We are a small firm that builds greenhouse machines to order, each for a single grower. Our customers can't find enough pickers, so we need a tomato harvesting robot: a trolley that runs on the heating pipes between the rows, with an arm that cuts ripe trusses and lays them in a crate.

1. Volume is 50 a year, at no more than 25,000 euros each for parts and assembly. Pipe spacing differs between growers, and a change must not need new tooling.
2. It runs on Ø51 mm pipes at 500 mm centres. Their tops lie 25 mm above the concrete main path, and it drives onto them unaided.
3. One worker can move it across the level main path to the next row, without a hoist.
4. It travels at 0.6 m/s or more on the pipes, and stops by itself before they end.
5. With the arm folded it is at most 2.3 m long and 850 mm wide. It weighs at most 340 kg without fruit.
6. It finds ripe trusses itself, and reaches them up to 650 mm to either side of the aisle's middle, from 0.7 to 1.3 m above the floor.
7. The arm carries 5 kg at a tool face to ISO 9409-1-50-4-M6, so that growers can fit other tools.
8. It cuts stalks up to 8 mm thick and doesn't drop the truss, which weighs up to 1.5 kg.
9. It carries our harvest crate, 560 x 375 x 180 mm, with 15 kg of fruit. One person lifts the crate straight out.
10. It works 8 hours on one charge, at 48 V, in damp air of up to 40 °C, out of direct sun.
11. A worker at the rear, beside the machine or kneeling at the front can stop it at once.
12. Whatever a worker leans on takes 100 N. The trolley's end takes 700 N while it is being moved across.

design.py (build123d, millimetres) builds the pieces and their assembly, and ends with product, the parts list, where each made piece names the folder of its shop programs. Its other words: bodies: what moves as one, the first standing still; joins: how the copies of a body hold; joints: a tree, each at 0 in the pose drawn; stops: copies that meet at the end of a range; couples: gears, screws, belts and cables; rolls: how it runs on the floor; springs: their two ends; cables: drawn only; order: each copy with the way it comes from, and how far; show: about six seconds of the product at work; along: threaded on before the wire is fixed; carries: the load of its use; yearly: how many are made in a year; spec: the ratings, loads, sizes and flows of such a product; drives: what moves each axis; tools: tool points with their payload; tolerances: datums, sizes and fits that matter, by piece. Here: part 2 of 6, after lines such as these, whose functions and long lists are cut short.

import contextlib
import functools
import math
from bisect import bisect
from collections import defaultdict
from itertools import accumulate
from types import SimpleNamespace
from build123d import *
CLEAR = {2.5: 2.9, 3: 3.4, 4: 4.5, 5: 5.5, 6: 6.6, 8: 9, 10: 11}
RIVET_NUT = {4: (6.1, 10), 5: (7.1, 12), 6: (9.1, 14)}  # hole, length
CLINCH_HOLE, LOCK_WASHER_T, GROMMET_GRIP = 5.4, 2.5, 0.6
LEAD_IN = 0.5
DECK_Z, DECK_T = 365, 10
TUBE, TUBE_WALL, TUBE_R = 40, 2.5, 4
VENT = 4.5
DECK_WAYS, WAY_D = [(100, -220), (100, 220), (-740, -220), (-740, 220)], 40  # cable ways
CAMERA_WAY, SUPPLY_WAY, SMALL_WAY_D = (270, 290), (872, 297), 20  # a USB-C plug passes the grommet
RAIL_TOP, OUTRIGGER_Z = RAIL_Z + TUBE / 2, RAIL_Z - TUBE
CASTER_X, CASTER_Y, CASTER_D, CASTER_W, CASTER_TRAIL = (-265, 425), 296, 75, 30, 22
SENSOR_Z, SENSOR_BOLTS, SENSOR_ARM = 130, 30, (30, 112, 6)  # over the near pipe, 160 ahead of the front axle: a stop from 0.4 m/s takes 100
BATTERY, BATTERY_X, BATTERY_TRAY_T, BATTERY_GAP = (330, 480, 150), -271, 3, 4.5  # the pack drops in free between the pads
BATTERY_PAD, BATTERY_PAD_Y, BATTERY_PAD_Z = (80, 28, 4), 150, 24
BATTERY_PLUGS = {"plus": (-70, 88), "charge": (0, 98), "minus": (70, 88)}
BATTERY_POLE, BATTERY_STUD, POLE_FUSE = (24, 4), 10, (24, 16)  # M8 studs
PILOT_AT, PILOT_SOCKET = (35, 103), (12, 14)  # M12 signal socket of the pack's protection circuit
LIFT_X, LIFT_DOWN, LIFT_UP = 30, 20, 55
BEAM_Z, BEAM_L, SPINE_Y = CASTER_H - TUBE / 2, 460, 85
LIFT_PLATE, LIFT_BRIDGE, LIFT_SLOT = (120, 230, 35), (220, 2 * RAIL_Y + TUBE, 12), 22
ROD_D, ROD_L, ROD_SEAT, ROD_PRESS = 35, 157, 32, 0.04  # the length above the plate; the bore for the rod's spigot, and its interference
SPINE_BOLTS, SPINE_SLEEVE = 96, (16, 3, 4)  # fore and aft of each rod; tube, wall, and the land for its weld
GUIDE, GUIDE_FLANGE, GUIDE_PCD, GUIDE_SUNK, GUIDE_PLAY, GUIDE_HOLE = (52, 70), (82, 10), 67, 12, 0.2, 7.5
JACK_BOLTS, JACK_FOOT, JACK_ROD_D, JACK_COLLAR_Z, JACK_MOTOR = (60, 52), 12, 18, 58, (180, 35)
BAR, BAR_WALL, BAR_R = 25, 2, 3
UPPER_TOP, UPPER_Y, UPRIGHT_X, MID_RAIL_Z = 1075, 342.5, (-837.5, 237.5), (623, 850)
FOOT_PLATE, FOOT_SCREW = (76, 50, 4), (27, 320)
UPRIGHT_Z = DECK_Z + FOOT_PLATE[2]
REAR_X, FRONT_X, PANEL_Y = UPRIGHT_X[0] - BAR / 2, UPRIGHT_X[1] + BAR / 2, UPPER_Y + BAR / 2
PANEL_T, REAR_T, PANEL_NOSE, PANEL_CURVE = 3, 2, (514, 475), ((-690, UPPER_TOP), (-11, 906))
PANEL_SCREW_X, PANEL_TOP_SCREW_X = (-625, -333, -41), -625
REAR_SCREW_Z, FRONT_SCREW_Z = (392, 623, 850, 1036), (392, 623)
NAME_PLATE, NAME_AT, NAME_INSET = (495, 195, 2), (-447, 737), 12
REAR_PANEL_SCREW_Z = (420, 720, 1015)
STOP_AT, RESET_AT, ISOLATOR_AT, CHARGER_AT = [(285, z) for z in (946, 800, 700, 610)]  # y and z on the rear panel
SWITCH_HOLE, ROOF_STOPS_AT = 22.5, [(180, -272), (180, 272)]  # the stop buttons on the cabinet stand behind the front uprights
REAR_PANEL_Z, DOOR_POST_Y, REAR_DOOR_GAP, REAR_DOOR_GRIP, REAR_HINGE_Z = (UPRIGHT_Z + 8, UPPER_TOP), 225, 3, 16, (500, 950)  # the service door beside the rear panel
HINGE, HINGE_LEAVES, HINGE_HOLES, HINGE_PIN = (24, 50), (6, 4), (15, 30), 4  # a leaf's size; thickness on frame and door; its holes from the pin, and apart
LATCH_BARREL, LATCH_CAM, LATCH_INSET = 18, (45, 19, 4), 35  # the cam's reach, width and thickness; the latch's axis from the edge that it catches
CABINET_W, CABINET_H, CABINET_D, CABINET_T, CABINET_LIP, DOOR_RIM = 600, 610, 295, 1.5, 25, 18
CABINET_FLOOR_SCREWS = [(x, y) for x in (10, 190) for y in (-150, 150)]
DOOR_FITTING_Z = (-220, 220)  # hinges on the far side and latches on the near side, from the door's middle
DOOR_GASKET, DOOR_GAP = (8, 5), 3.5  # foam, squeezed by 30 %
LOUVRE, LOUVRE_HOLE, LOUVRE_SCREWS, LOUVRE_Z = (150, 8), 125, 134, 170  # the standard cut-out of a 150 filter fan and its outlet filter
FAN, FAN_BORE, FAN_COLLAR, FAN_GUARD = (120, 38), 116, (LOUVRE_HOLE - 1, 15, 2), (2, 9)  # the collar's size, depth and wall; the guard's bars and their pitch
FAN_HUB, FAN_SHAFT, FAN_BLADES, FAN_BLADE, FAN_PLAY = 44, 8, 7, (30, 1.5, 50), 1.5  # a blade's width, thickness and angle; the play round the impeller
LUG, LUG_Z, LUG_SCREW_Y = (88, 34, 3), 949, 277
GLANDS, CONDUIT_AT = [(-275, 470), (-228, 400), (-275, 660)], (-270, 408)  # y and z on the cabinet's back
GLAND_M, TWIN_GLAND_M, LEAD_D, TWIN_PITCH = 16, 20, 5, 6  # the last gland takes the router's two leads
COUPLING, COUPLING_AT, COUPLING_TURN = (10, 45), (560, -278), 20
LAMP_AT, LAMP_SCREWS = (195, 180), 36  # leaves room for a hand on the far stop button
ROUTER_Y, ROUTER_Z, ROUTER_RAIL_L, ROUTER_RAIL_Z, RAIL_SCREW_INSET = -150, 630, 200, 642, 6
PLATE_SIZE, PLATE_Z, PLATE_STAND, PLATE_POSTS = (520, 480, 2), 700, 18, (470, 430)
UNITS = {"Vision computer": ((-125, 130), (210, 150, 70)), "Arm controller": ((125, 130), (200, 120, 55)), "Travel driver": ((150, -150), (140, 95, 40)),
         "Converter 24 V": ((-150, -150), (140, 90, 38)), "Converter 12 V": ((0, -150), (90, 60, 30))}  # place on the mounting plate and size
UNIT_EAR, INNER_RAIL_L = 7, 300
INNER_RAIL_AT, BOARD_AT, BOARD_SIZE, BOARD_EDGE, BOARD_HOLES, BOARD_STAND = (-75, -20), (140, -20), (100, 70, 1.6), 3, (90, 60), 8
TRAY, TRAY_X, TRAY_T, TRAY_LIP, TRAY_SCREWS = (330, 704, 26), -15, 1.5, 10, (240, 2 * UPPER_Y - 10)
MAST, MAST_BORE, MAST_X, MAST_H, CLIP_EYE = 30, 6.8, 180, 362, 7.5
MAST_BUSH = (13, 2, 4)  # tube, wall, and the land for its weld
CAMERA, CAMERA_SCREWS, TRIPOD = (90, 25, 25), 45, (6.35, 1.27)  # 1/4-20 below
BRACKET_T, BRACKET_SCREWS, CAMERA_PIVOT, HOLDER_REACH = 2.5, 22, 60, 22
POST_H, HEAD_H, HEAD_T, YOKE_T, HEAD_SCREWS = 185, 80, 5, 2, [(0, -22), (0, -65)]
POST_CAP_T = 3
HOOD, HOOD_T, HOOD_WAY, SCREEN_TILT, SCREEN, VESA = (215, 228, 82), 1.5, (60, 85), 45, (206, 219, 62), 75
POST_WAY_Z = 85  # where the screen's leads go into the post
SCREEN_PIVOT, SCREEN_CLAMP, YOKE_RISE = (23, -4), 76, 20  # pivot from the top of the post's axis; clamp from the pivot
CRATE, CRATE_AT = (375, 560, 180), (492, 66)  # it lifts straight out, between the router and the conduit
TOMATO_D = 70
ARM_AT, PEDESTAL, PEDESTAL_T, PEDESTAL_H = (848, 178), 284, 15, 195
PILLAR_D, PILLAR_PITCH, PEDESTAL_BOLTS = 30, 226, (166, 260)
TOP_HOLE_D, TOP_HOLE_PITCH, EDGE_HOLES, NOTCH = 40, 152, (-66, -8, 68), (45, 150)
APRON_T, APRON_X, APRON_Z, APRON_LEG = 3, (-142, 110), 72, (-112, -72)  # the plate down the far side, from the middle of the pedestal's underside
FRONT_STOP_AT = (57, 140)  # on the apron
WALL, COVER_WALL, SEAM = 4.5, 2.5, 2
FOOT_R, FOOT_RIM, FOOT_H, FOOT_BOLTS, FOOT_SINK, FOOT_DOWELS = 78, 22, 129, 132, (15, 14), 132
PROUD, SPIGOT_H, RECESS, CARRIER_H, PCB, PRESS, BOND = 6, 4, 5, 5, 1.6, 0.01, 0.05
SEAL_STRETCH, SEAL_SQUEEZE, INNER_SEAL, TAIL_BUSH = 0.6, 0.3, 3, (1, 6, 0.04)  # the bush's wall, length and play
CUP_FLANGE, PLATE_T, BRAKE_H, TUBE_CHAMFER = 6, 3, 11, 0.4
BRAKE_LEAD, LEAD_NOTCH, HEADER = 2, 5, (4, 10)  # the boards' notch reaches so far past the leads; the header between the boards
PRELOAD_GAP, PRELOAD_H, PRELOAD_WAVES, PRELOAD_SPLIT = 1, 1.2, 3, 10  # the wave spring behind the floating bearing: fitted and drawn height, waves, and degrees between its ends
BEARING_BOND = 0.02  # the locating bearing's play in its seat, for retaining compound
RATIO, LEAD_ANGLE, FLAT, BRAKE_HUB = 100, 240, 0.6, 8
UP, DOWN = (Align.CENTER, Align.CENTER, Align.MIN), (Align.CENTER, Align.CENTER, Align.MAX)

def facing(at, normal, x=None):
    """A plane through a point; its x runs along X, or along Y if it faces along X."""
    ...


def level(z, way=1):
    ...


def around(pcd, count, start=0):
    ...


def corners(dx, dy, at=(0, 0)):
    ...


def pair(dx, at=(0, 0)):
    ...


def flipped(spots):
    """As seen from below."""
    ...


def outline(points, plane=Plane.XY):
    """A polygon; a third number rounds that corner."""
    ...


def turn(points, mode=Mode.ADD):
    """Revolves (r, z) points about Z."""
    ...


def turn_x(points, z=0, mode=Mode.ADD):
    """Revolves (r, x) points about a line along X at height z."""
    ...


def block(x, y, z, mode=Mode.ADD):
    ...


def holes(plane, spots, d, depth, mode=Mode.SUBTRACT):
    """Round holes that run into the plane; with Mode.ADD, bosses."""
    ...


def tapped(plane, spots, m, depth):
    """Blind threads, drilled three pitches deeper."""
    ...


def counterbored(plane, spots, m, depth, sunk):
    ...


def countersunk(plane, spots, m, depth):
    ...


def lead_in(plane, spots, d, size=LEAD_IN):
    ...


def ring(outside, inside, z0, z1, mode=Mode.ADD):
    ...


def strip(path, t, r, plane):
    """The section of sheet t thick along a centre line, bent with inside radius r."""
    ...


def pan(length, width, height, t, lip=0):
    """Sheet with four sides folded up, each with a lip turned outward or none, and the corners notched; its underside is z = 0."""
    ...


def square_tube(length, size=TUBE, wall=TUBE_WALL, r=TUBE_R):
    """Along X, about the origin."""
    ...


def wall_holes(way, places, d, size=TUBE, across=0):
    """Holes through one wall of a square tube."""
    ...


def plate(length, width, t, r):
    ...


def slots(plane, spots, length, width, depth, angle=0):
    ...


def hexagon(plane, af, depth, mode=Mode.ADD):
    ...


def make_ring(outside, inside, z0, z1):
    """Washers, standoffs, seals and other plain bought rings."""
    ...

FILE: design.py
def make_rail_sensor():
    with BuildPart() as sensor:
        plate(44, 22, 6, 3)
        block((-9, 9), (-11, 11), (0, 34))
        holes(level(34), [(0, 0)], 14, 1)
        holes(level(6), pair(SENSOR_BOLTS), CLEAR[4], 6)
    return sensor.part


BATTERY_TRAY = (*(size + 2 * (BATTERY_GAP + BATTERY_TRAY_T) for size in BATTERY[:2]), 42)


def make_battery_tray():
    with BuildPart() as tray:
        pan(*BATTERY_TRAY, BATTERY_TRAY_T)
    return tray.part


def make_battery_pad():
    """Bevelled, to lead the pack into its tray; those under the hatch clamp it."""
    with BuildPart() as pad:
        Box(*BATTERY_PAD, align=UP)
        chamfer(pad.edges().filter_by(Axis.X).group_by(Axis.Z)[-1], 3)
    return pad.part


def battery_pole(name):
    x, z = BATTERY_PLUGS[name]
    return facing((x, BATTERY[1] / 2 + BATTERY_POLE[1], z), (0, 1, 0))


POLE_CAPS = {"plus": "Battery fuse", "charge": "Charge fuse", "minus": "Pole cap"}
PILOT = facing((PILOT_AT[0], BATTERY[1] / 2 + PILOT_SOCKET[1], PILOT_AT[1]), (0, 1, 0))


def make_battery():
    with BuildPart() as pack:
        plate(*BATTERY, 10)
        chamfer(pack.edges().group_by(Axis.Z)[0], 3)
        for name in BATTERY_PLUGS:
            holes(battery_pole(name), [(0, 0)], *BATTERY_POLE, Mode.ADD)
            holes(battery_pole(name).offset(BATTERY_STUD), [(0, 0)], 8, BATTERY_STUD, Mode.ADD)
        holes(PILOT, [(0, 0)], *PILOT_SOCKET, Mode.ADD)
        slots(level(BATTERY[2]), [(0, -200), (0, 200)], 130, 36, 25)  # recessed grips
    return pack.part


def make_pole_fuse():
    """A fuse or a plain nut that screws onto the pole's stud, under an insulating cap."""
    with BuildPart() as fuse:
        hexagon(level(POLE_FUSE[1]), *POLE_FUSE)
        holes(level(0, -1), [(0, 0)], 8, BATTERY_STUD + 2)
    return fuse.part


# ================================================================ Lift
SPINE_MID, SPINE_TOP, BRIDGE_Z = sum(CASTER_X) / 2, BEAM_Z + TUBE / 2, RAIL_TOP + LIFT_BRIDGE[2]
RODS = [(0, -SPINE_Y), (0, SPINE_Y)]
GUIDE_SCREWS = [(x, y + dy) for _, y in RODS for x, dy in around(GUIDE_PCD, 4, 45)]
SPINE_SCREWS = corners(SPINE_BOLTS, 2 * SPINE_Y)
JACK_END = SPINE_TOP + LIFT_PLATE[2] - BRIDGE_Z


def make_lift_beam():
    with BuildPart() as beam:
        square_tube(BEAM_L)
    return beam.part


def make_lift_spine():
    bolts = [x for x, _ in pair(SPINE_BOLTS, (LIFT_X - SPINE_MID, 0))]
    with BuildPart() as spine:
        square_tube(CASTER_X[1] - CASTER_X[0] - TUBE)
        wall_holes((0, 0, 1), bolts, CLEAR[8])
        wall_holes((0, 0, -1), bolts, SPINE_SLEEVE[0])
    return spine.part


def make_spine_sleeve():
    """Welded into the spine, so that the plate's screws clamp solid metal."""
    d, wall, land = SPINE_SLEEVE
    return make_ring(d, d - 2 * wall, -land, TUBE - TUBE_WALL)


def make_lift_plate():
    """Its bores hold the rods square. Screwed on after welding, it takes the trolley's pitch into the spines."""
    t = LIFT_PLATE[2]
    with BuildPart() as part:
        plate(*LIFT_PLATE, 10)
        holes(level(t), RODS, ROD_SEAT, t)
        lead_in(level(t), RODS, ROD_SEAT)
        holes(level(t), [(0, 0)], CLEAR[10], t)
        tapped(level(0, -1), SPINE_SCREWS, 8, 22)
    return part.part


def make_guide_rod():
    """Its spigot is pressed into the plate as far as the shoulder at z = 0."""
    r, spigot, low = ROD_D / 2, (ROD_SEAT + ROD_PRESS) / 2, 1 - LIFT_PLATE[2]
    with BuildPart() as rod:
        turn([(0, low), (spigot - 1, low), (spigot, low + 1), (spigot, 0, LEAD_IN), (r, 0), (r, ROD_L - 1), (r - 1, ROD_L), (0, ROD_L)])
    return rod.part


def make_lift_bridge():
    """The actuator slides out through the slot."""
    x, _, t = LIFT_BRIDGE
    with BuildPart() as bridge:
        plate(*LIFT_BRIDGE, 5)
        slots(level(t), [(x / 2, 0)], x + LIFT_SLOT, LIFT_SLOT, t)
        holes(level(t), RODS, GUIDE[0] + 1, t)
        holes(level(t), GUIDE_SCREWS, 6, t)
        holes(level(t), corners(*JACK_BOLTS), 8, t)
    return bridge.part


def make_lift_guide():
    """A sleeve with a polymer liner, which slides; its flange lies on z = 0. It goes on last, and finds its place on the rod before it is screwed down."""
    (d, length), (flange_d, t), bore, low = GUIDE, GUIDE_FLANGE, (ROD_D + GUIDE_PLAY) / 2, -GUIDE_SUNK
    with BuildPart() as guide:
        turn([(bore + 1, low), (d / 2 - 1, low), (d / 2, low + 1), (d / 2, 0), (flange_d / 2, 0), (flange_d / 2, t), (d / 2, t), (d / 2, low + length), (bore, low + length), (bore, low + 1)])
        holes(level(t), around(GUIDE_PCD, 4, 45), GUIDE_HOLE, t)
    return guide.part


def make_lift_actuator():
    """Foot at z = 0, the motor along X."""
    (reach, z), r, low, high = JACK_MOTOR, JACK_ROD_D / 2 + 0.05, JACK_COLLAR_Z - LIFT_DOWN, JACK_COLLAR_Z + 6 + LIFT_UP
    with BuildPart() as case:
        plate(80, 72, JACK_FOOT, 5)
        plate(40, 72, 62, 6)
        Cylinder(18, high + 5, align=UP)
        turn_x([(0, 18), (18, 18), (18, 45), (30, 45), (30, reach, 4), (0, reach)], z)
        turn([(0, 0), (r, 0), (r, low), (r + 3, low), (r + 3, high), (0, high)], Mode.SUBTRACT)
        holes(level(JACK_FOOT), corners(*JACK_BOLTS), CLEAR[8], JACK_FOOT)
    return case.part


def make_lift_spindle():
    r = JACK_ROD_D / 2
    with BuildPart() as spindle:
        turn([(0, JACK_END), (r, JACK_END), (r, JACK_COLLAR_Z), (r + 3, JACK_COLLAR_Z), (r + 3, JACK_COLLAR_Z + 6), (0, JACK_COLLAR_Z + 6)])
        holes(level(JACK_END, -1), [(0, 0)], 10, 20)
    return spindle.part


# ================================================================ Upper frame and panels
def bar(length):
    square_tube(length, BAR, BAR_WALL, BAR_R)


UPRIGHT_L = UPPER_TOP - BAR - UPRIGHT_Z
UPRIGHT_MID, UPPER_MID = UPRIGHT_Z + UPRIGHT_L / 2, sum(UPRIGHT_X) / 2


def make_upright(panel_screws, end_screws):
    """Its x is height. Panel screws go through both side walls, so that it serves left and right."""
    with BuildPart() as upright:
        bar(UPRIGHT_L)
        for way in (-1, 1):
            wall_holes((0, way, 0), [z - UPRIGHT_MID for z in panel_screws], RIVET_NUT[4][0], BAR)
        wall_holes((0, 0, 1), [z - UPRIGHT_MID for z in end_screws], RIVET_NUT[4][0], BAR)
    return upright.part


def make_rear_upright():
    return make_upright(REAR_SCREW_Z, REAR_PANEL_SCREW_Z)


def hinge_heights(middles):
    return [z + s * HINGE_HOLES[1] / 2 for z in middles for s in (-1, 1)]


def make_hinge_upright():
    return make_upright(REAR_SCREW_Z, hinge_heights(REAR_HINGE_Z))


def make_front_upright():
    return make_upright(FRONT_SCREW_Z, [LUG_Z])


def make_top_rail(side):
    with BuildPart() as rail:
        bar(FRONT_X - REAR_X)
        wall_holes((0, side, 0), [PANEL_TOP_SCREW_X - UPPER_MID], RIVET_NUT[4][0], BAR)
        wall_holes((0, 0, 1), [x - UPPER_MID for x, _ in pair(TRAY_SCREWS[0], (TRAY_X, 0))], RIVET_NUT[4][0], BAR, side * (TRAY_SCREWS[1] / 2 - UPPER_Y))
        mast = side * (PANEL_Y - MAST / 2 - UPPER_Y)
        wall_holes((0, 0, 1), [MAST_X - UPPER_MID], CLEAR[8], BAR, mast)
        wall_holes((0, 0, -1), [MAST_X - UPPER_MID], MAST_BUSH[0], BAR, -mast)
    return rail.part


def make_mast_bush():
    """Welded into the top rail, so that the mast's screw clamps solid metal."""
    return make_ring(MAST_BUSH[0], MAST_BUSH[0] - 2 * MAST_BUSH[1], -MAST_BUSH[2], BAR - BAR_WALL)


def make_mid_rail():
    with BuildPart() as rail:
        bar(FRONT_X - REAR_X - 2 * BAR)
        wall_holes((0, 0, 1), [x - UPPER_MID for x in PANEL_SCREW_X], RIVET_NUT[4][0], BAR)
    return rail.part


def make_rear_cross():
    with BuildPart() as rail:
        bar(2 * UPPER_Y - BAR)
        wall_holes((0, 0, -1), [0], VENT, BAR)
    return rail.part


REAR_CROSS_Z = (REAR_SCREW_Z[0], UPPER_TOP - BAR / 2)
DOOR_POST_MID = sum(REAR_CROSS_Z) / 2


def make_door_post():
    """Backs the rear panel's inner edge; the service door's latch catches behind it."""
    with BuildPart() as post:
        bar(REAR_CROSS_Z[1] - REAR_CROSS_Z[0] - BAR)
        wall_holes((0, 0, 1), [z - DOOR_POST_MID for z in REAR_PANEL_SCREW_Z], RIVET_NUT[4][0], BAR)
    return post.part


def make_foot_plate():
    with BuildPart() as foot:
        plate(*FOOT_PLATE, 4)
        holes(level(FOOT_PLATE[2]), pair(2 * FOOT_SCREW[0], (0, FOOT_SCREW[1] - PANEL_Y + FOOT_PLATE[1] / 2)), CLEAR[6], FOOT_PLATE[2])
    return foot.part


PANEL_SCREWS = ([(UPRIGHT_X[0], z) for z in REAR_SCREW_Z] + [(UPRIGHT_X[1], z) for z in FRONT_SCREW_Z]
                + [(x, z) for x in PANEL_SCREW_X for z in MID_RAIL_Z] + [(PANEL_TOP_SCREW_X, UPPER_TOP - BAR / 2)])
NAME_SCREWS = (NAME_PLATE[0] - 2 * NAME_INSET, NAME_PLATE[1] - 2 * NAME_INSET)


def make_side_panel():
    """Its x is the trolley's, its y the height above the floor."""
    with BuildPart() as panel:
        with BuildSketch():
            with BuildLine():
                Polyline(PANEL_CURVE[0], (REAR_X, UPPER_TOP), (REAR_X, DECK_Z + 1), (PANEL_NOSE[0], DECK_Z + 1), PANEL_NOSE)
                ThreePointArc(PANEL_NOSE, PANEL_CURVE[1], PANEL_CURVE[0])
            make_face()
        extrude(amount=PANEL_T)
        holes(level(PANEL_T), PANEL_SCREWS + corners(*NAME_SCREWS, NAME_AT), CLEAR[4], PANEL_T)
    return panel.part


def make_name_plate():
    with BuildPart() as sign:
        plate(*NAME_PLATE, 4)
        holes(level(NAME_PLATE[2]), corners(*NAME_SCREWS), CLEAR[4], NAME_PLATE[2])
    return sign.part


REAR_PANEL_SCREWS = [(y, z) for y in (DOOR_POST_Y, UPPER_Y) for z in REAR_PANEL_SCREW_Z]
REAR_PANEL_Y, REAR_HINGE_Y = DOOR_POST_Y - BAR / 2, HINGE_HOLES[0] - UPPER_Y
REAR_LATCH_AT = (REAR_PANEL_Y - LATCH_INSET, DOOR_POST_MID)


def make_rear_panel():
    """Its x is the trolley's y, its y the height. It carries the switches, in the standard holes of IEC 60947-5-1, and stays on for service."""
    with BuildPart() as panel:
        block((REAR_PANEL_Y, PANEL_Y), REAR_PANEL_Z, (0, REAR_T))
        holes(level(REAR_T), REAR_PANEL_SCREWS, CLEAR[4], REAR_T)
        holes(level(REAR_T), [STOP_AT, RESET_AT, ISOLATOR_AT, CHARGER_AT], SWITCH_HOLE, REAR_T)
    return panel.part


def make_service_door():
    """Opens the well before the cabinet's door. Its free edge is folded out, as a stiffener and a grip."""
    t, (low, high) = REAR_T, REAR_PANEL_Z
    x, edge, face = REAR_X - t / 2, REAR_PANEL_Y - REAR_DOOR_GAP - t / 2, facing((REAR_X, 0, 0), (1, 0, 0))
    with BuildPart() as door:
        extrude(strip([(x, REAR_HINGE_Y + REAR_DOOR_GAP / 2), (x, edge), (REAR_X - REAR_DOOR_GRIP, edge)], t, t, level(low)), high - low)
        holes(face, [(REAR_HINGE_Y + HINGE_HOLES[0], z) for z in hinge_heights(REAR_HINGE_Z)], CLINCH_HOLE, t)
        holes(face, [REAR_LATCH_AT], SWITCH_HOLE, t)
        slots(face, [(-120, 700 + 20 * k) for k in range(8)], 200, 6, t)  # vents
    return door.part


def hinge_screws(s):
    return [(s * HINGE_HOLES[0], y) for y in hinge_heights([0])]


def make_hinge_leaf(s):
    """The pin runs along Y, in the top of both leaves. s = -1: the frame's leaf, with the outer knuckles and the pin; 1: the door's."""
    (width, length), t, r = HINGE, HINGE_LEAVES[s > 0], HINGE_LEAVES[1]
    knuckles = [(-10, 10)] if s > 0 else [(-length / 2, -10.1), (10.1, length / 2)]
    end = lambda y: facing((0, y, 0), (0, 1, 0))
    with BuildPart() as leaf:
        block((s * (r + 0.3), s * width), (-length / 2, length / 2), (-t, 0))
        for a, b in knuckles:
            block((0, s * width), (a, b), (-t, 0))
            holes(end(b), [(0, 0)], 2 * r, b - a, Mode.ADD)
        holes(end(length / 2), [(0, 0)], HINGE_PIN + 0.1 * (s > 0), length, Mode.SUBTRACT if s > 0 else Mode.ADD)
        countersunk(level(0), hinge_screws(s), 4, t)
    return leaf.part


def make_latch():
    """The door's face is z = 0. The notch in the barrel's end stops the cam after a quarter turn."""
    with BuildPart() as housing:
        turn([(6.05, -LATCH_BARREL), (11, -LATCH_BARREL), (11, 0), (14, 0), (14, 4, 1.5), (6.05, 4)])
        block((-3, 12), (0, 12), (-LATCH_BARREL, 2 - LATCH_BARREL), Mode.SUBTRACT)
    return housing.part


LATCH_TAIL = level(0.1 - LATCH_BARREL - LATCH_CAM[2], -1)


def make_latch_knob():
    """The wing knob with its spindle, whose square end drives the cam."""
    with BuildPart() as knob:
        turn([(0, -LATCH_BARREL - 0.05), (6, -LATCH_BARREL - 0.05), (6, 4.05), (13, 4.05), (13, 9, 2), (0, 9)])
        extrude(outline([(-11, 8), (11, 8), (20, 28, 5), (-20, 28, 5)], Plane.XZ), 3.5, both=True)
        block((-4, 4), (-4, 4), (LATCH_TAIL.origin.Z, 0))
        holes(LATCH_TAIL, [(0, 0)], 6, 10)
    return knob.part


def make_latch_cam(grip):
    """Shut, it points along X and bears at z = -grip. Its ramps draw the door in."""
    (reach, width, t), low = LATCH_CAM, -LATCH_BARREL - 0.05
    with BuildPart() as cam:
        extrude(strip([(-9, low - t / 2), (21, low - t / 2), (26, -grip - t / 2), (reach, -grip - t / 2)], t, 1, Plane.XZ), width / 2, both=True)
        for s in (-1, 1):
            extrude(outline([(s * 3, -grip), (s * width / 2, -grip), (s * width / 2, -grip - t / 2)], Plane.YZ.offset(30)), reach, mode=Mode.SUBTRACT)
        block((7, 10), (0, 3), (low, low + 1.8))
        block((-4.05, 4.05), (-4.05, 4.05), (low - t, low), Mode.SUBTRACT)
    return cam.part


SWITCH_BARREL, SWITCH_DEPTH = 14, 45


def make_panel_switch(kind):
    """Panel face at z = 0, a 22 mm barrel behind it."""
    head = {"stop": [(15, 0), (15, 12), (9, 12), (9, 20), (20, 20), (20, 31, 7), (0, 33)], "isolator": [(30, 0), (30, 10, 3), (0, 10)],
            "socket": [(18, 0), (18, 14), (20, 14), (20, 20, 3), (0, 20)], "reset": [(14.5, 0), (14.5, 9, 2), (0, 9)]}[kind]
    with BuildPart() as switch:
        turn([(0, -SWITCH_BARREL), (11, -SWITCH_BARREL), (11, 0)] + head)
        if kind != "stop":
            add(make_stop_contacts())
        if kind == "isolator":
            block((-5, 5), (-26, 26), (10, 30))
    return switch.part


@functools.cache
def make_stop_contacts():
    with BuildPart() as contacts:
        holes(level(-SWITCH_BARREL), [(0, 0)], 20, SWITCH_DEPTH - SWITCH_BARREL, Mode.ADD)
    return contacts.part


def make_switch_nut():
    with BuildPart() as nut:
        hexagon(level(8), 30, 8)
        holes(level(8), [(0, 0)], 22, 8)
    return nut.part


def make_top_tray():
    with BuildPart() as tray:
        pan(*TRAY, TRAY_T, TRAY_LIP)
        holes(level(TRAY_T), corners(*TRAY_SCREWS), CLEAR[4], TRAY_T)
    return tray.part


# ================================================================ Cabinet. Its back faces the crate, its door the rear
CABINET_X, CABINET_MID = FRONT_X - CABINET_D, DECK_Z + CABINET_H / 2
ROUTER_SCREWS = [(ROUTER_Y, ROUTER_RAIL_Z + s * (ROUTER_RAIL_L / 2 - RAIL_SCREW_INSET)) for s in (-1, 1)]
LUG_SCREWS = pair(2 * LUG_SCREW_Y, (0, LUG_Z))
PLATE_POST_SPOTS = corners(*PLATE_POSTS, (0, PLATE_Z))

def make_cabinet_shell():
    t = CABINET_T
    x0, x1, y = CABINET_X + t / 2, FRONT_X - t / 2, (CABINET_W - t) / 2
    lip = CABINET_W / 2 - CABINET_LIP
    with BuildPart() as shell:
        extrude(strip([(x0, -lip), (x0, -y), (x1, -y), (x1, y), (x0, y), (x0, lip)], t, t, level(DECK_Z + t)), CABINET_H - 2 * t)
        back = facing((FRONT_X, 0, 0), (1, 0, 0))
        holes(back, LUG_SCREWS + ROUTER_SCREWS, CLEAR[4], t)
        holes(back, GLANDS[:2], GLAND_M + 0.5, t)
        holes(back, GLANDS[2:], TWIN_GLAND_M + 0.5, t)
        holes(back, [CONDUIT_AT], 32.5, t)
        holes(back, PLATE_POST_SPOTS, STANDOFF_D[5], t)
        holes(facing((CABINET_X, CABINET_W / 2, CABINET_MID), (0, 1, 0)), [(HINGE_HOLES[0], z) for z in hinge_heights(DOOR_FITTING_Z)], CLINCH_HOLE, t)
    return shell.part


STANDOFF_D = {3: 4.2, 5: 7.1}


def cabinet_lid():
    with BuildSketch() as blank:
        with Locations((FRONT_X - CABINET_D / 2, 0)):
            RectangleRounded(CABINET_D, CABINET_W, 2 * CABINET_T)
    extrude(blank.sketch, CABINET_T)


def make_cabinet_floor():
    with BuildPart() as floor:
        cabinet_lid()
        holes(level(CABINET_T), CABINET_FLOOR_SCREWS, CLEAR[6], CABINET_T)
        holes(level(CABINET_T), DECK_WAYS[:2], WAY_D, CABINET_T)
    return floor.part


def make_cabinet_roof():
    with BuildPart() as roof:
        cabinet_lid()
        holes(level(CABINET_T), pair(LAMP_SCREWS, LAMP_AT), CLEAR[4], CABINET_T)
        holes(level(CABINET_T), [LAMP_AT], 12, CABINET_T)
        holes(level(CABINET_T), ROOF_STOPS_AT, SWITCH_HOLE, CABINET_T)
    return roof.part


DOORWAY = (CABINET_W - 2 * CABINET_LIP, CABINET_H - 2 * (CABINET_T + CABINET_LIP))
LOUVRES = [(0, -LOUVRE_Z), (0, LOUVRE_Z)]  # the fan blows filtered air in below, and it leaves above
DOOR_W, DOOR_LATCHES = CABINET_W + 2 * (HINGE_LEAVES[0] - HINGE_LEAVES[1]), [(DOORWAY[0] / 2 - LATCH_INSET, z) for z in DOOR_FITTING_Z]
LATCH_GRIPS = {"Cabinet latch": 2 * CABINET_T + DOOR_GAP, "Service latch": REAR_T + BAR}


def make_cabinet_sill():
    """From the middle of the doorway. One above it and one below make a closed frame with the shell's lips."""
    with BuildPart() as sill:
        block((-DOORWAY[0] / 2, DOORWAY[0] / 2), (DOORWAY[1] / 2, DOORWAY[1] / 2 + CABINET_LIP), (0, CABINET_T))
    return sill.part


def make_cabinet_door():
    """Its rim turns away from the cabinet, and takes the hinges."""
    with BuildPart() as door:
        pan(DOOR_W, CABINET_H - 4, DOOR_RIM, CABINET_T)
        holes(facing((CABINET_T - DOOR_W / 2, 0, 0), (1, 0, 0)), [(z, HINGE_HOLES[0] - DOOR_GAP) for z in hinge_heights(DOOR_FITTING_Z)], CLINCH_HOLE, CABINET_T)
        holes(level(CABINET_T), DOOR_LATCHES, SWITCH_HOLE, CABINET_T)
        holes(level(CABINET_T), [s for at in LOUVRES for s in corners(LOUVRE_SCREWS, LOUVRE_SCREWS, at)], CLEAR[4], CABINET_T)
        with BuildSketch(), Locations(*LOUVRES):
            RectangleRounded(LOUVRE_HOLE, LOUVRE_HOLE, 5)
        extrude(amount=CABINET_T, mode=Mode.SUBTRACT)
    return door.part


def make_door_gasket():
    width, t = DOOR_GASKET
    with BuildPart() as gasket:
        with BuildSketch():
            RectangleRounded(*(size + 2 + 2 * width for size in DOORWAY), width)
            Rectangle(*(size + 2 for size in DOORWAY), mode=Mode.SUBTRACT)
        extrude(amount=-t)
    return gasket.part


def make_louvre():
    """Its slats shed water; the filter mat behind them is left off."""
    size, t = LOUVRE
    with BuildPart() as louvre:
        plate(size, size, t, 6)
        for y in range(-42, 56, 14):
            extrude(outline([(y, 0), (y + 8, 0), (y, t), (y - 8, t)], Plane.YZ), LOUVRE_HOLE / 2 - 4, both=True, mode=Mode.SUBTRACT)
        holes(level(t), corners(LOUVRE_SCREWS, LOUVRE_SCREWS), CLEAR[4], t)
    return louvre.part


FAN_MID, FAN_BACK = -FAN_COLLAR[1] - FAN[1] / 2, -FAN_COLLAR[1] - FAN[1]


def make_filter_fan():
    """The same louvre, with a collar for its mat, the fan's frame and a finger guard, which all pass through the door."""
    (size, deep, wall), (rod, pitch) = FAN_COLLAR, FAN_GUARD
    with BuildPart() as fan:
        plate(size, size, -deep, 5)
        plate(FAN[0], FAN[0], FAN_BACK - rod, 5)
        with BuildSketch():
            RectangleRounded(size - 2 * wall, size - 2 * wall, 5 - wall)
        extrude(amount=wall - deep, mode=Mode.SUBTRACT)
        holes(level(0), [(0, 0)], FAN_BORE, rod - FAN_BACK)
        with Locations(level(FAN_BACK)), PolarLocations(0, 2, 45, 180):
            Box(FAN[0], 2 * rod, rod, align=DOWN)
        for d in range(FAN_HUB + 2 * pitch, FAN_BORE, 2 * pitch):
            ring(d + rod, d - rod, FAN_BACK - rod, FAN_BACK)
        holes(level(FAN_BACK + FAN_PLAY), [(0, 0)], FAN_HUB, FAN_PLAY + rod, Mode.ADD)
        holes(level(FAN_MID), [(0, 0)], FAN_SHAFT, FAN[1] / 2, Mode.ADD)
        add(make_louvre())
    return fan.part


def make_fan_impeller():
    """The motor lies in its hub. Its blades are flat."""
    width, t, angle = FAN_BLADE
    low, high, bore = FAN_BACK + FAN_PLAY + 0.1, -FAN_COLLAR[1] - FAN_PLAY, FAN_SHAFT + 0.1
    with BuildPart() as impeller:
        with Locations(level(FAN_MID)), PolarLocations(FAN_BORE / 3, FAN_BLADES):
            Box(FAN_BORE / 2, width, t, rotation=(angle, 0, 0))
        holes(level(high), [(0, 0)], FAN_BORE - 2 * FAN_PLAY, high - low, Mode.INTERSECT)
        turn([(0, low), (FAN_HUB / 2, low), (FAN_HUB / 2, high, 3), (0, high)])
        holes(level(low, -1), [(0, 0)], bore, FAN[1] / 2)
    return impeller.part


def make_lug():
    with BuildPart() as lug:
        plate(*LUG, 5)
        holes(level(LUG[2]), pair(UPPER_Y - LUG_SCREW_Y), CLEAR[4], LUG[2])
    return lug.part


def unit_screws(name):
    at, size = UNITS[name]
    return pair(size[0] + 2 * UNIT_EAR, at)


INNER_RAIL_SCREWS = pair(INNER_RAIL_L - 2 * RAIL_SCREW_INSET, INNER_RAIL_AT)
UNIT_SCREWS = [s for name in UNITS for s in unit_screws(name)]


def make_mounting_plate():
    t = PLATE_SIZE[2]
    with BuildPart() as part:
        plate(*PLATE_SIZE, 8)
        holes(level(t), corners(*PLATE_POSTS), CLEAR[5], t)
        holes(level(t), UNIT_SCREWS + INNER_RAIL_SCREWS, CLINCH_HOLE, t)
        holes(level(t), corners(*BOARD_HOLES, BOARD_AT), STANDOFF_D[3], t)
    return part.part


def make_unit(name):
    """A finned electronic unit with two ears."""
    w, h, d = UNITS[name][1]
    with BuildPart() as unit:
        plate(w + 4 * UNIT_EAR, h - 20, 3, 3)
        plate(w, h, d, 3)
        with Locations(level(d)), GridLocations(w / 7, 0, 6, 1):
            Box(w / 14, h, 12, mode=Mode.SUBTRACT)
        holes(level(3), pair(w + 2 * UNIT_EAR), CLEAR[4], 3)
    return unit.part


def make_din_rail(length):
    """EN 60715 top-hat rail 35 x 7.5."""
    with BuildPart() as rail:
        extrude(outline([(-17.5, 7.5), (-17.5, 6.5), (-13.5, 6.5), (-13.5, 0), (13.5, 0), (13.5, 6.5), (17.5, 6.5), (17.5, 7.5), (12.5, 7.5), (12.5, 1), (-12.5, 1), (-12.5, 7.5)], Plane.YZ), length / 2, both=True)
        holes(level(1), pair(length - 2 * RAIL_SCREW_INSET), CLEAR[4], 1)
    return rail.part


def rail_device(along, across, high):
    """A case whose foot grips the top-hat rail."""
    block((-along / 2, along / 2), (-across / 2, across / 2), (4, high))
    block((-along, along), (-17.5, 17.5), (6.5, 7.5), Mode.SUBTRACT)
    block((-along, along), (-15.5, 15.5), (0, 7.5), Mode.SUBTRACT)


def make_rail_device(along, across, high):
    with BuildPart() as device:
        rail_device(along, across, high)
        for way in (-1, 1):
            block((-along, along), (way * across * 0.3, way * across), (high * 0.7, high), Mode.SUBTRACT)
    return device.part


ROUTER, AERIALS = (108, 62, 50), [(54, 16, 41), (54, -14, 31)]


def make_router():
    with BuildPart() as router:
        rail_device(*ROUTER)
        fillet(router.edges().group_by(Axis.Z)[-1], 2)
        block((-44, 44), (-26, -4), (ROUTER[2] - 1.5, ROUTER[2]), Mode.SUBTRACT)
        block((-46, -30), (4, 19), (ROUTER[2] - 10, ROUTER[2]), Mode.SUBTRACT)
        holes(facing((ROUTER[0] / 2, 0, 0), (1, 0, 0)), [a[1:] for a in AERIALS], 6, 6)
    return router.part


def make_aerial(droop):
    """Folded at its hinge, to lie along the cabinet and leave the crate's way free."""
    with BuildPart() as aerial:
        turn([(0, -6), (3, -6), (3, 0), (5, 0), (5, 42, 3), (0, 42)])
        with Locations(Pos(0, 0, 34) * Rot(0, 90 + droop, 0)):
            Cone(4.5, 3.5, 95, align=UP)
    return aerial.part


def make_coupling():
    """A screwed plug and socket in a lead, along X; it lies on a flat of its nut."""
    d, length = COUPLING
    with BuildPart() as coupling:
        turn_x([(0, -length / 2), (d / 2 - 1, -length / 2, 1), (d / 2 - 1, length / 2, 1), (0, length / 2)], d / 2)
        hexagon(facing((length / 3, 0, d / 2), (1, 0, 0)), d, 2 * length / 3)
    return coupling.part


def make_lamp_base():
    with BuildPart() as base:
        turn([(0, 0), (30, 0), (30, 24, 1.5), (0, 24)])
        holes(level(0, -1), pair(LAMP_SCREWS), 4, 10)
    return base.part


def make_lamp_dome():
    with BuildPart() as dome:
        turn([(0, 24), (28, 24), (27, 48, 22), (0, 49)])
    return dome.part


def make_distribution_board():
    with BuildPart() as board:
        plate(*BOARD_SIZE, BOARD_EDGE)
        holes(level(BOARD_SIZE[2]), corners(*BOARD_HOLES), 3.2, BOARD_SIZE[2])
    return board.part


# ================================================================ Masts, cameras, screen
def mast_section():
    """30 x 30 profile with four 8 mm T-slots."""
    h = MAST / 2
    side = [(h, -h + 1.5), (h, -4.1), (h - 2.2, -4.1), (h - 2.2, -8.2), (h - 4.8, -8.2), (6, -4), (6, 4), (h - 4.8, 8.2), (h - 2.2, 8.2), (h - 2.2, 4.1), (h, 4.1), (h, h - 1.5)]
    return [(x * c - y * s, x * s + y * c) for c, s in ((1, 0), (0, 1), (-1, 0), (0, -1)) for x, y in side]


def make_mast():
    with BuildPart() as mast:
        extrude(outline(mast_section()), MAST_H)
        holes(level(MAST_H), [(0, 0)], MAST_BORE, MAST_H)
        holes(level(0, -1), [(0, 0)], 8, 20)
    return mast.part


def make_slot_nut():
    """A two-hole nut for the T-slot; it bears on z = 0."""
    with BuildPart() as nut:
        extrude(outline([(-3.9, 1.6), (-3.9, 0), (-7.7, 0), (-7.7, -2.2), (-4.5, -5.4), (4.5, -5.4), (7.7, -2.2), (7.7, 0), (3.9, 0), (3.9, 1.6)], Plane.YZ), 20, both=True)
        holes(level(1.6), pair(BRACKET_SCREWS), 5, 7)
    return nut.part


TONGUE_Y = MAST / 2 + BRACKET_T / 2


def make_camera_bracket():
    """About the mast's axis; the pivot lies at z = 0."""
    t, x = BRACKET_T, MAST / 2 + BRACKET_T / 2
    with BuildPart() as bracket:
        extrude(strip([(x, -MAST / 2 + 2), (x, TONGUE_Y), (CAMERA_PIVOT + 11, TONGUE_Y)], t, t, Plane.XY), 20, both=True)
        extrude(outline([(0, -20), (32, -20), (CAMERA_PIVOT + 11, -9, 6), (CAMERA_PIVOT + 11, 9, 6), (32, 20), (0, 20)], Plane.XZ), 30, both=True, mode=Mode.INTERSECT)
        holes(facing((x + t / 2, 0, 0), (1, 0, 0), (0, 0, 1)), pair(BRACKET_SCREWS), CLEAR[5], t)
        holes(facing((CAMERA_PIVOT, TONGUE_Y + t / 2, 0), (0, 1, 0)), [(0, 0)], CLEAR[5], t)
    return bracket.part


def make_camera_holder():
    """About the pivot; the camera looks along X."""
    t, x, y = BRACKET_T, HOLDER_REACH - BRACKET_T / 2, TONGUE_Y - BRACKET_T
    with BuildPart() as holder:
        extrude(strip([(x, -11), (x, y), (-10, y)], t, t, Plane.XY), 36, both=True)
        extrude(outline([(30, -36), (8, -36), (-10, -8, 6), (-10, 8, 6), (8, 36), (30, 36)], Plane.XZ), 30, both=True, mode=Mode.INTERSECT)
        holes(facing((HOLDER_REACH, 0, 0), (1, 0, 0), (0, 0, 1)), pair(CAMERA_SCREWS), CLEAR[3], t)
        holes(facing((0, y + t / 2, 0), (0, 1, 0)), [(0, 0)], CLEAR[5], t)
    return holder.part


def make_camera():
    """Its back is z = 0. Two M3 threads behind, and a tripod thread below."""
    w, h, d = CAMERA
    with BuildPart() as camera:
        plate(w, h, d, 11)
        fillet(camera.edges().group_by(Axis.Z)[0], 2)
        slots(level(d), [(0, 0)], w - 5, h - 5, 0.5)
        holes(level(d), [(-32, 0), (18, 0), (32, 0)], 10, 1.5)
        holes(level(d), [(2, 0)], 7, 1.5)
        holes(level(0, -1), pair(CAMERA_SCREWS), 3, 5)
        holes(facing((0, -h / 2, d / 2), (0, -1, 0)), [(0, 0)], TRIPOD[0], 8)
    return camera.part


def make_tripod_screw():
    with BuildPart() as screw:
        turn([(0, -9.5), (TRIPOD[0] / 2, -9.5), (TRIPOD[0] / 2, 0), (5.5, 0), (5.5, 3.3, 2.5), (0, 3.3)])
        hexagon(level(3.3), 4, 2.2, Mode.SUBTRACT)
    return screw.part


def make_screen_post():
    with BuildPart() as post:
        square_tube(POST_H)
        for way in (-1, 1):
            wall_holes((0, way, 0), [POST_H / 2 + z for _, z in HEAD_SCREWS], RIVET_NUT[5][0])
        wall_holes((0, 0, -1), [-POST_H / 2 + POST_WAY_Z], SMALL_WAY_D)
    return post.part


def down_slope(run):
    return SCREEN_PIVOT[0] + run * math.cos(math.radians(SCREEN_TILT)), SCREEN_PIVOT[1] - run * math.sin(math.radians(SCREEN_TILT))


HEAD_X = TUBE / 2 + HEAD_T  # outside of the cheeks


def make_screen_cheek():
    """From the top of the post's axis; two of them carry the pivot and the clamp."""
    y, z = down_slope(SCREEN_CLAMP)
    with BuildPart() as cheek:
        extrude(outline([(-TUBE / 2, -HEAD_H, 3), (y + 12, -HEAD_H, 6), (y + 12, z + 3, 8), (SCREEN_PIVOT[0] + 5, 6, 8), (-TUBE / 2, 6, 3)]), HEAD_T)
        holes(level(HEAD_T), HEAD_SCREWS, CLEAR[5], HEAD_T)
        holes(level(HEAD_T), [SCREEN_PIVOT, (y, z)], 5, HEAD_T)
    return cheek.part


def make_post_cap():
    """From the top of the post's axis. Between the cheeks it covers the post's near face, and roofs its top."""
    t = POST_CAP_T
    y, z = -(TUBE + t) / 2, 1.5 * t
    with BuildPart() as cap:
        extrude(strip([(y, -HEAD_H), (y, z), (TUBE / 2, z)], t, t, Plane.YZ), TUBE / 2 - 0.5, both=True)
    return cap.part


HOOD_SHIFT = 4


def make_screen_yoke():
    """About the pivot: y runs down the slope, z toward the screen. Its web is welded to the hood, and runs up its back as a rib."""
    t, x, top = YOKE_T, HEAD_X + YOKE_T / 2, YOKE_RISE - YOKE_T / 2
    low, high = SCREEN_CLAMP + 14, HOOD_SHIFT - HOOD[1] / 2 + 3 * HOOD_T
    with BuildPart() as yoke:
        extrude(strip([(-x, -13), (-x, top), (x, top), (x, -13)], t, t, Plane.XZ.offset(-low)), low - high)
        extrude(outline([(high, 4), (high, -14), (-20, -14)], Plane.YZ), 2 * x, both=True, mode=Mode.SUBTRACT)
        side = facing((HEAD_X + t, 0, 0), (1, 0, 0))
        holes(side, [(0, 0)], CLEAR[5], 2 * x + t)
        slots(side, [(SCREEN_CLAMP, 0)], 15, 6.5, 2 * x + t, 90)
    return yoke.part


def make_screen_hood():
    with BuildPart() as hood:
        pan(*HOOD, HOOD_T)
        holes(level(HOOD_T), corners(VESA, VESA), CLEAR[4], HOOD_T)
        holes(level(HOOD_T), [HOOD_WAY], 20, HOOD_T)
    return hood.part


def make_screen():
    """Panel monitor, VESA 75."""
    with BuildPart() as screen:
        plate(*SCREEN[:2], SCREEN[2], 6)
        block((-SCREEN[0] / 2 + 14, SCREEN[0] / 2 - 14), (-SCREEN[1] / 2 + 25, SCREEN[1] / 2 - 25), (SCREEN[2] - 1, SCREEN[2]), Mode.SUBTRACT)
        holes(level(0, -1), corners(VESA, VESA), 4, 10)
    return screen.part


def make_star_knob():
    with BuildPart() as knob:
        turn([(0, -8), (2.5, -8), (2.5, 0), (8, 0), (9, 12), (16, 14), (16, 26, 3), (0, 26)])
        holes(level(26), around(37, 6), 11, 16)
    return knob.part


def make_cable_clip():
    """Self-adhesive clip for a lead along X."""
    with BuildPart() as clip:
        plate(20, 20, 3, 2)
        block((-6, 6), (-6, 6), (0, CLIP_EYE + 4))
        holes(facing((10, 0, CLIP_EYE), (1, 0, 0)), [(0, 0)], LEAD_D + 0.5, 20)
    return clip.part


# ================================================================ Crate and pedestal
def make_crate():
    x, y, h = CRATE
    with BuildPart() as crate:
        plate(x - 18, y - 18, h, 22)
        for z in (0, 52, 98, h - 36, h - 4):
            with BuildSketch(level(z)):
                RectangleRounded(x - (0 if z > 100 else 8), y - (0 if z > 100 else 8), 30)
            extrude(amount=4)
        for size, other, spin in ((x, y, 0), (y, x, 90)):
            with Locations(Rot(0, 0, spin)), Locations(*[(u * size, 0, 0) for u in (-0.41, -0.12, 0.12, 0.41)]):
                Box(4, other - 8, h, align=UP)
        with BuildSketch(level(4)):
            RectangleRounded(x - 24, y - 24, 19)
        extrude(amount=h, mode=Mode.SUBTRACT)
        for size, other, plane in ((x, y, Plane.XZ), (y, x, Plane.YZ)):
            places = [s * (0.12 * size + 12 + 15.5 * k) for s in (-1, 1) for k in range(int(0.29 * size / 15.5))]
            middle = [15.5 * k for k in range(-3, 4) if abs(15.5 * k) < 0.12 * size - 8]
            with BuildSketch(plane):
                with Locations(*[(u, z) for u in places for z in (28, 77, 123)], *[(u, z) for u in middle for z in (28, 77)]):
                    Rectangle(9, 36)
                with Locations((0, 123)):
                    SlotOverall(0.2 * size, 28)
            extrude(amount=other, both=True, mode=Mode.SUBTRACT)
    return crate.part


def make_tomatoes():
    """The load: the top layer of fruit on the bulk of the rest."""
    r, top = TOMATO_D / 2, CRATE[2] - 32
    with BuildPart() as heap:
        plate(CRATE[0] - 80, CRATE[1] - 50, top, 40)
        with Locations(*[((i - 1.3 - 0.3 * (k % 2)) * (TOMATO_D + 3) + 4, (k - 2.8) * (TOMATO_D + 3), top + (8, 27, 16)[(i + 2 * k) % 3]) for i in range(4) for k in range(5)]):
            Sphere(r)
    return heap.part


PILLARS = corners(PILLAR_PITCH, PILLAR_PITCH)
APRON_SCREWS = [(x, PEDESTAL_H - PEDESTAL_T / 2) for x in EDGE_HOLES] + [(APRON_LEG[0] + 10, PEDESTAL_T / 2)]


def make_pedestal_base():
    h, (depth, width) = PEDESTAL / 2, NOTCH
    with BuildPart() as base:
        extrude(outline([(-h, -h, 3), (h, -h, 3), (h, -width / 2, 3), (h - depth, -width / 2, 20), (h - depth, width / 2, 20), (h, width / 2, 3), (h, h, 3), (-h, h, 3)]), PEDESTAL_T)
        countersunk(level(PEDESTAL_T), corners(*PEDESTAL_BOLTS), 6, PEDESTAL_T)
        countersunk(level(0, -1), PILLARS, 8, PEDESTAL_T)
        holes(level(PEDESTAL_T), [(SUPPLY_WAY[0] - ARM_AT[0], SUPPLY_WAY[1] - ARM_AT[1])], SMALL_WAY_D + 8, PEDESTAL_T)
        tapped(facing((0, h, PEDESTAL_T / 2), (0, 1, 0)), [(APRON_SCREWS[-1][0], 0)], 5, 10)
        tapped(facing((0, -h, PEDESTAL_T / 2), (0, -1, 0)), [(x, 0) for x in EDGE_HOLES[::2]], 6, 12)
    return base.part


def make_pedestal_top():
    t = PEDESTAL_T
    with BuildPart() as top:
        plate(PEDESTAL, PEDESTAL, t, 8)
        holes(level(t), PILLARS, CLEAR[8], t)
        holes(level(t), corners(TOP_HOLE_PITCH, TOP_HOLE_PITCH), TOP_HOLE_D, t)
        holes(level(t), around(FOOT_BOLTS, 4, 45), 8, t)
        holes(level(t), pair(FOOT_DOWELS), 6, t)
        tapped(facing((0, -PEDESTAL / 2, t / 2), (0, -1, 0)), [(x, 0) for x in EDGE_HOLES], 6, 12)
        tapped(facing((0, PEDESTAL / 2, t / 2), (0, 1, 0)), [(x, 0) for x in EDGE_HOLES], 5, 10)
    return top.part


def make_apron():
    """Carries the front stop button; its y is the height above the deck."""
    (x0, x1), (a, b) = APRON_X, APRON_LEG
    with BuildPart() as apron:
        extrude(outline([(x0, APRON_Z, 4), (a, APRON_Z, 4), (a, 1, 4), (b, 1, 4), (b, APRON_Z, 4), (x1, APRON_Z, 4), (x1, PEDESTAL_H, 4), (x0, PEDESTAL_H, 4)]), APRON_T)
        holes(level(APRON_T), APRON_SCREWS, CLEAR[5], APRON_T)
        holes(level(APRON_T), [FRONT_STOP_AT], SWITCH_HOLE, APRON_T)
    return apron.part


PILLAR_L = PEDESTAL_H - 2 * PEDESTAL_T


def make_pillar():
    with BuildPart() as pillar:
        Cylinder(PILLAR_D / 2, PILLAR_L, align=UP)
        chamfer(pillar.edges().filter_by(GeomType.CIRCLE), LEAD_IN)
        tapped(level(PILLAR_L), [(0, 0)], 8, 20)
        tapped(level(0, -1), [(0, 0)], 8, 20)
    return pillar.part


# ================================================================ Joint cartridges
def fixed_bolts(j):
    return around(j.pcd, j.bolts, 180 / j.bolts)


def output_screws(j):
    return around(j.out_pcd, 6, 30)


def output_dowel(j):
    return [(j.out_pcd / 2, 0)]


def keepers(j):
    """Two screws that hold the cartridge together until it is bolted into its link."""
    return around(j.pcd, 2)


def keeper_z(j):
    return j.z_seat + 0.8 + j.keeper_l


def seat_dowel(j):
    return around(j.pcd, 1, 360 / j.bolts)


def brake_screws(j):
    return around(j.board_pcd, 3, 90)


def board_screws(j):
    return around(j.board_pcd, 3, 30)


def lead_ways(j):
    """Where the motor's leads pass the cup's floor and the brake."""
    return around(j.lead_pcd, 1, LEAD_ANGLE)


def lead_lanes(j):
    """Three phases and the brake's lead lie side by side: the place and size of each."""
    return [(k * j.lane, j.phase) for k in (-1, 0, 1)] + [(1.5 * j.lane + BRAKE_LEAD / 2, BRAKE_LEAD)]


def make_bearing_outer(j):
    """Crossed roller bearing, outer ring."""
    r, mid = j.out_d / 2 + 0.1, (PROUD + j.z_bearing) / 2
    with BuildPart() as part:
        turn([(r, j.z_bearing), (j.d / 2, j.z_bearing), (j.d / 2, PROUD - 0.3), (j.d / 2 - 0.3, PROUD), (r, PROUD), (r, mid + 2.5), (r + 2.5, mid), (r, mid - 2.5)])
        counterbored(level(PROUD), fixed_bolts(j), j.bolt, j.bearing, j.bolt + 0.2)
        counterbored(level(PROUD), keepers(j), 3, j.bearing, PROUD - keeper_z(j))
    return part.part


def make_output_ring(j):
    """Crossed roller bearing, inner ring with its rollers: the joint's output flange."""
    r, mid, face, bore = j.out_d / 2, (PROUD + j.z_bearing) / 2, SEAM + RECESS, j.tube[0] / 2
    spigot = j.spigot / 2 - 0.015
    with BuildPart() as part:
        turn([(bore + BOND / 2, j.z_bearing + LEAD_IN), (bore + LEAD_IN, j.z_bearing), (r, j.z_bearing), (r, mid - 2.5), (r + 2.5, mid), (r, mid + 2.5), (r, face), (spigot, face), (spigot, face + SPIGOT_H - LEAD_IN), (spigot - LEAD_IN, face + SPIGOT_H),
              (bore, face + SPIGOT_H), (bore - j.tube[1], face + SPIGOT_H - j.tube[1]), (bore - j.tube[1], PROUD), (bore + BOND / 2, PROUD)])
        holes(level(face), output_screws(j), j.out, j.bearing - 1)
        holes(level(face), output_dowel(j), j.dowel, 5)
    return part.part


def make_circular_spline(j):
    """With the housing round the cup; its pilot centres the reducer in the motor cup."""
    teeth, room, pilot, low = j.pitch_d / 2 + 0.1, j.out_d / 2 + 1, j.pilot / 2 - 0.01, j.z_spline + 0.3
    with BuildPart() as part:
        turn([(teeth, low), (pilot - 0.3, low), (pilot, low + 0.3), (pilot, j.z_plate), (j.d / 2, j.z_plate), (j.d / 2, j.z_bearing), (room, j.z_bearing), (room, j.z_teeth), (teeth, j.z_teeth)])
        holes(level(j.z_bearing), fixed_bolts(j), CLEAR[j.bolt], j.flange)
        holes(level(j.z_bearing), keepers(j), CLEAR[3], j.flange)
    return part.part


def make_flexspline(j):
    r, bore = j.pitch_d / 2, j.tube[0] / 2 + 0.5
    with BuildPart() as cup:
        turn([(bore, j.z_bearing), (r, j.z_bearing), (r, j.z_spline + 1), (r - 0.7, j.z_spline + 1), (r - 0.7, j.z_bearing - 0.7), (bore + 7, j.z_bearing - 0.7), (bore + 7, j.z_bearing - 2), (bore, j.z_bearing - 2)])
    return cup.part


def make_wave_generator(j):
    """Hub and flexible bearing, drawn round. A flat on the shaft drives it; its lip stops on the shaft's end, and carries the inner seal."""
    r, hub, lip, seat = j.pitch_d / 2 - 0.8, j.shaft / 2 + 4, j.tube[0] / 2 + 1, j.tube[0] / 2 + INNER_SEAL
    low, high = j.z_spline + 1, j.z_front + 1 + INNER_SEAL
    with BuildPart() as part:
        turn([(lip, low), (r, low), (r, j.z_teeth), (hub, j.z_teeth), (hub, high), (seat + 0.3, high), (seat, high - 0.3), (seat, j.z_front + 1), (lip, j.z_front + 1)])
        with BuildSketch(level(low)):
            Circle((j.shaft + BOND) / 2)
            with Locations((j.shaft - FLAT + BOND / 2, 0)):
                Rectangle(j.shaft, j.shaft, mode=Mode.SUBTRACT)
        extrude(amount=j.z_front - low, mode=Mode.SUBTRACT)
    return part.part


def make_front_plate(j):
    """Pressed into the motor cup; it carries the shaft seal and, bonded against its shoulder, the bearing that locates the rotor."""
    seal, seat, pilot, c = j.seal[0] / 2, (j.ball[1] + BEARING_BOND) / 2, j.pilot / 2 + 0.02, 0.3
    z_lip, z_pilot, hub = j.z_spline - j.seal[1], j.z_spline - PLATE_T, j.ball[1] / 2 + 2.5
    with BuildPart() as part:
        turn([(seal + c, j.z_spline), (pilot, j.z_spline), (pilot, z_pilot + c), (pilot - c, z_pilot), (hub, z_pilot), (hub, j.z_hub),
              (seat + c, j.z_hub), (seat, j.z_hub + c), (seat, z_lip - 1), (seal - 0.8, z_lip - 1), (seal - 0.8, z_lip), (seal, z_lip), (seal, j.z_spline - c)])
    return part.part


def make_motor_cup(j):
    """The rear bearing floats in its seat, on a wave spring."""
    out, mouth, bore, seat, c = j.bore / 2 - 0.05, j.pilot / 2, (j.stator[0] + BOND) / 2, j.ball[1] / 2 + 0.01, 0.3
    lip, z_step = preload_radii(j)[1] - 0.8, j.z_spline - PLATE_T
    with BuildPart() as cup:
        turn([(mouth + c, j.z_plate), (j.d / 2, j.z_plate), (j.d / 2, j.z_seat + c), (j.d / 2 - c, j.z_seat), (out, j.z_seat), (out, j.z_brake + 1), (out - 1, j.z_brake), (lip, j.z_brake), (lip, j.z_floor), (seat, j.z_floor),
              (seat, j.z_wall - c), (seat + c, j.z_wall), (bore - 1.5, j.z_wall), (bore - 1.5, j.z_wall + 1), (bore, j.z_wall + 1), (bore, z_step - c), (bore + c, z_step), (mouth, z_step), (mouth, j.z_plate - c)])
        holes(level(j.z_plate), fixed_bolts(j), CLEAR[j.bolt], CUP_FLANGE)
        holes(level(j.z_plate), keepers(j) + seat_dowel(j), 3, CUP_FLANGE)
        holes(level(j.z_wall), brake_screws(j), j.small, j.z_wall - j.z_brake)
        holes(level(j.z_wall), lead_ways(j), j.lead_way, j.z_wall - j.z_brake)
    return cup.part


def preload_radii(j):
    bore, outside, _ = j.ball
    return outside / 2 - 0.2, outside / 2 - 0.2 - (outside - bore) / 4


def make_preload_spring(j):
    """One turn of flat wire, squeezed from its free height; its crests press on the bearing's outer ring."""
    outer, inner = preload_radii(j)
    with BuildPart() as spring:
        for angle in range(PRELOAD_SPLIT // 2, 360, PRELOAD_SPLIT):
            rise = (PRELOAD_H - j.spring_t) * math.sin(math.radians(PRELOAD_WAVES * angle / 2)) ** 2
            with BuildSketch(Plane.XZ.rotated((0, 0, angle))), Locations((inner, rise)):
                Rectangle(outer - inner, j.spring_t, align=Align.MIN)
        loft()
    return spring.part


def make_rotor_shaft(j):
    r, seat, bore, c = (j.shaft + PRESS) / 2, j.shaft / 2 + 1.25, j.shaft_bore / 2, 0.3
    bush, z_bush = j.tube[0] / 2 + TAIL_BUSH[0] - PRESS, j.z_rear + TAIL_BUSH[1]
    with BuildPart() as shaft:
        turn([(bore, j.z_front), (r - c, j.z_front), (r, j.z_front - c), (r, j.z_hub), (seat, j.z_hub), (seat, j.z_wall), (r, j.z_wall), (r, j.z_rear + c), (r - c, j.z_rear),
              (bush + c, j.z_rear), (bush, j.z_rear + c), (bush, z_bush), (bore, z_bush)])
        for span in ((j.z_spline + 1, j.z_front), (j.z_rear, j.z_sense + BRAKE_HUB)):  # flats for the wave generator and the brake's hub
            block((j.shaft / 2 - FLAT, j.shaft), (-j.shaft, j.shaft), span, Mode.SUBTRACT)
    return shaft.part


def make_tail_bush(j):
    """Centres the tail of the centre tube, next to its encoder ring."""
    wall, length, play = TAIL_BUSH
    return make_ring(j.tube[0] + 2 * wall, j.tube[0] + play, j.z_rear, j.z_rear + length)


def make_centre_tube(j):
    """Ground, as the inner seal and the tail bush run on it."""
    r, bore, c = j.tube[0] / 2, j.tube[0] / 2 - j.tube[1], TUBE_CHAMFER
    with BuildPart() as tube:
        turn([(bore, j.z_tail), (r - c, j.z_tail), (r, j.z_tail + c), (r, PROUD - c), (r - c, PROUD), (bore, PROUD)])
    return tube.part


def make_stator(j):
    """Laminations between two potted end windings."""
    out, bore, low = j.stator[0] / 2, j.stator[1] / 2, j.z_wall + 1
    top = low + j.motor
    with BuildPart() as stator:
        turn([(bore + 1, low), (out, low), (out, top - 3), (out - 1.5, top - 3), (out - 1.5, top), (bore + 1, top), (bore + 1, top - 3), (bore, top - 3), (bore, low + 3), (bore + 1, low + 3)])
    return stator.part


def make_rotor(j):
    return make_ring(j.stator[1] - 1, j.shaft + 2.5 + BOND, j.z_wall + 3, j.z_hub - 1)


def make_ball_ring(j, outer):
    """The balls are a ridge on the inner ring, which runs in the outer ring's groove."""
    bore, outside, width = j.ball
    race, seat_r = (bore + 0.32 * (outside - bore)) / 2 + 0.05 * outer, (outside if outer else bore) / 2
    with BuildPart() as part:
        turn([(seat_r, 0), (race, 0), (race, width / 2 - 1), (race + 1, width / 2), (race, width / 2 + 1), (race, width), (seat_r, width)])
    return part.part


def make_brake(j):
    """Coil, armature and cover plate, round the friction disc."""
    r, bore, disc = j.board / 2, j.shaft / 2 + 2.5, j.board_pcd / 2 - 4.5
    with BuildPart() as brake:
        turn([(bore, j.z_brake), (r, j.z_brake), (r, j.z_sense), (bore, j.z_sense), (bore, j.z_sense + 1.5), (disc, j.z_sense + 1.5), (disc, j.z_sense + 3.7), (bore, j.z_sense + 3.7)])
        counterbored(level(j.z_sense, -1), flipped(brake_screws(j)), j.small, BRAKE_H, BRAKE_H - 7)
        holes(level(j.z_sense, -1), flipped(board_screws(j)), j.small, 8)
        holes(level(j.z_brake), lead_ways(j), j.lead_way, BRAKE_H)
    return brake.part

def make_brake_disc(j):
    bore, hub, disc = (j.shaft + BOND) / 2, j.shaft / 2 + 2, j.board_pcd / 2 - 5
    with BuildPart() as part:
        turn([(bore, j.z_sense), (hub, j.z_sense), (hub, j.z_sense + 1.6), (disc, j.z_sense + 1.6), (disc, j.z_sense + 3.6), (hub, j.z_sense + 3.6), (hub, j.z_sense + BRAKE_HUB), (bore, j.z_sense + BRAKE_HUB)])
        block((bore - FLAT, bore + 0.5), (-j.shaft / 5, j.shaft / 5), (j.z_sense, j.z_sense + BRAKE_HUB))
    return part.part


def make_motor_encoder(j):
    return make_ring(j.shaft + 11, j.shaft + PRESS + BOND, j.z_rear, j.z_sense - 0.5)
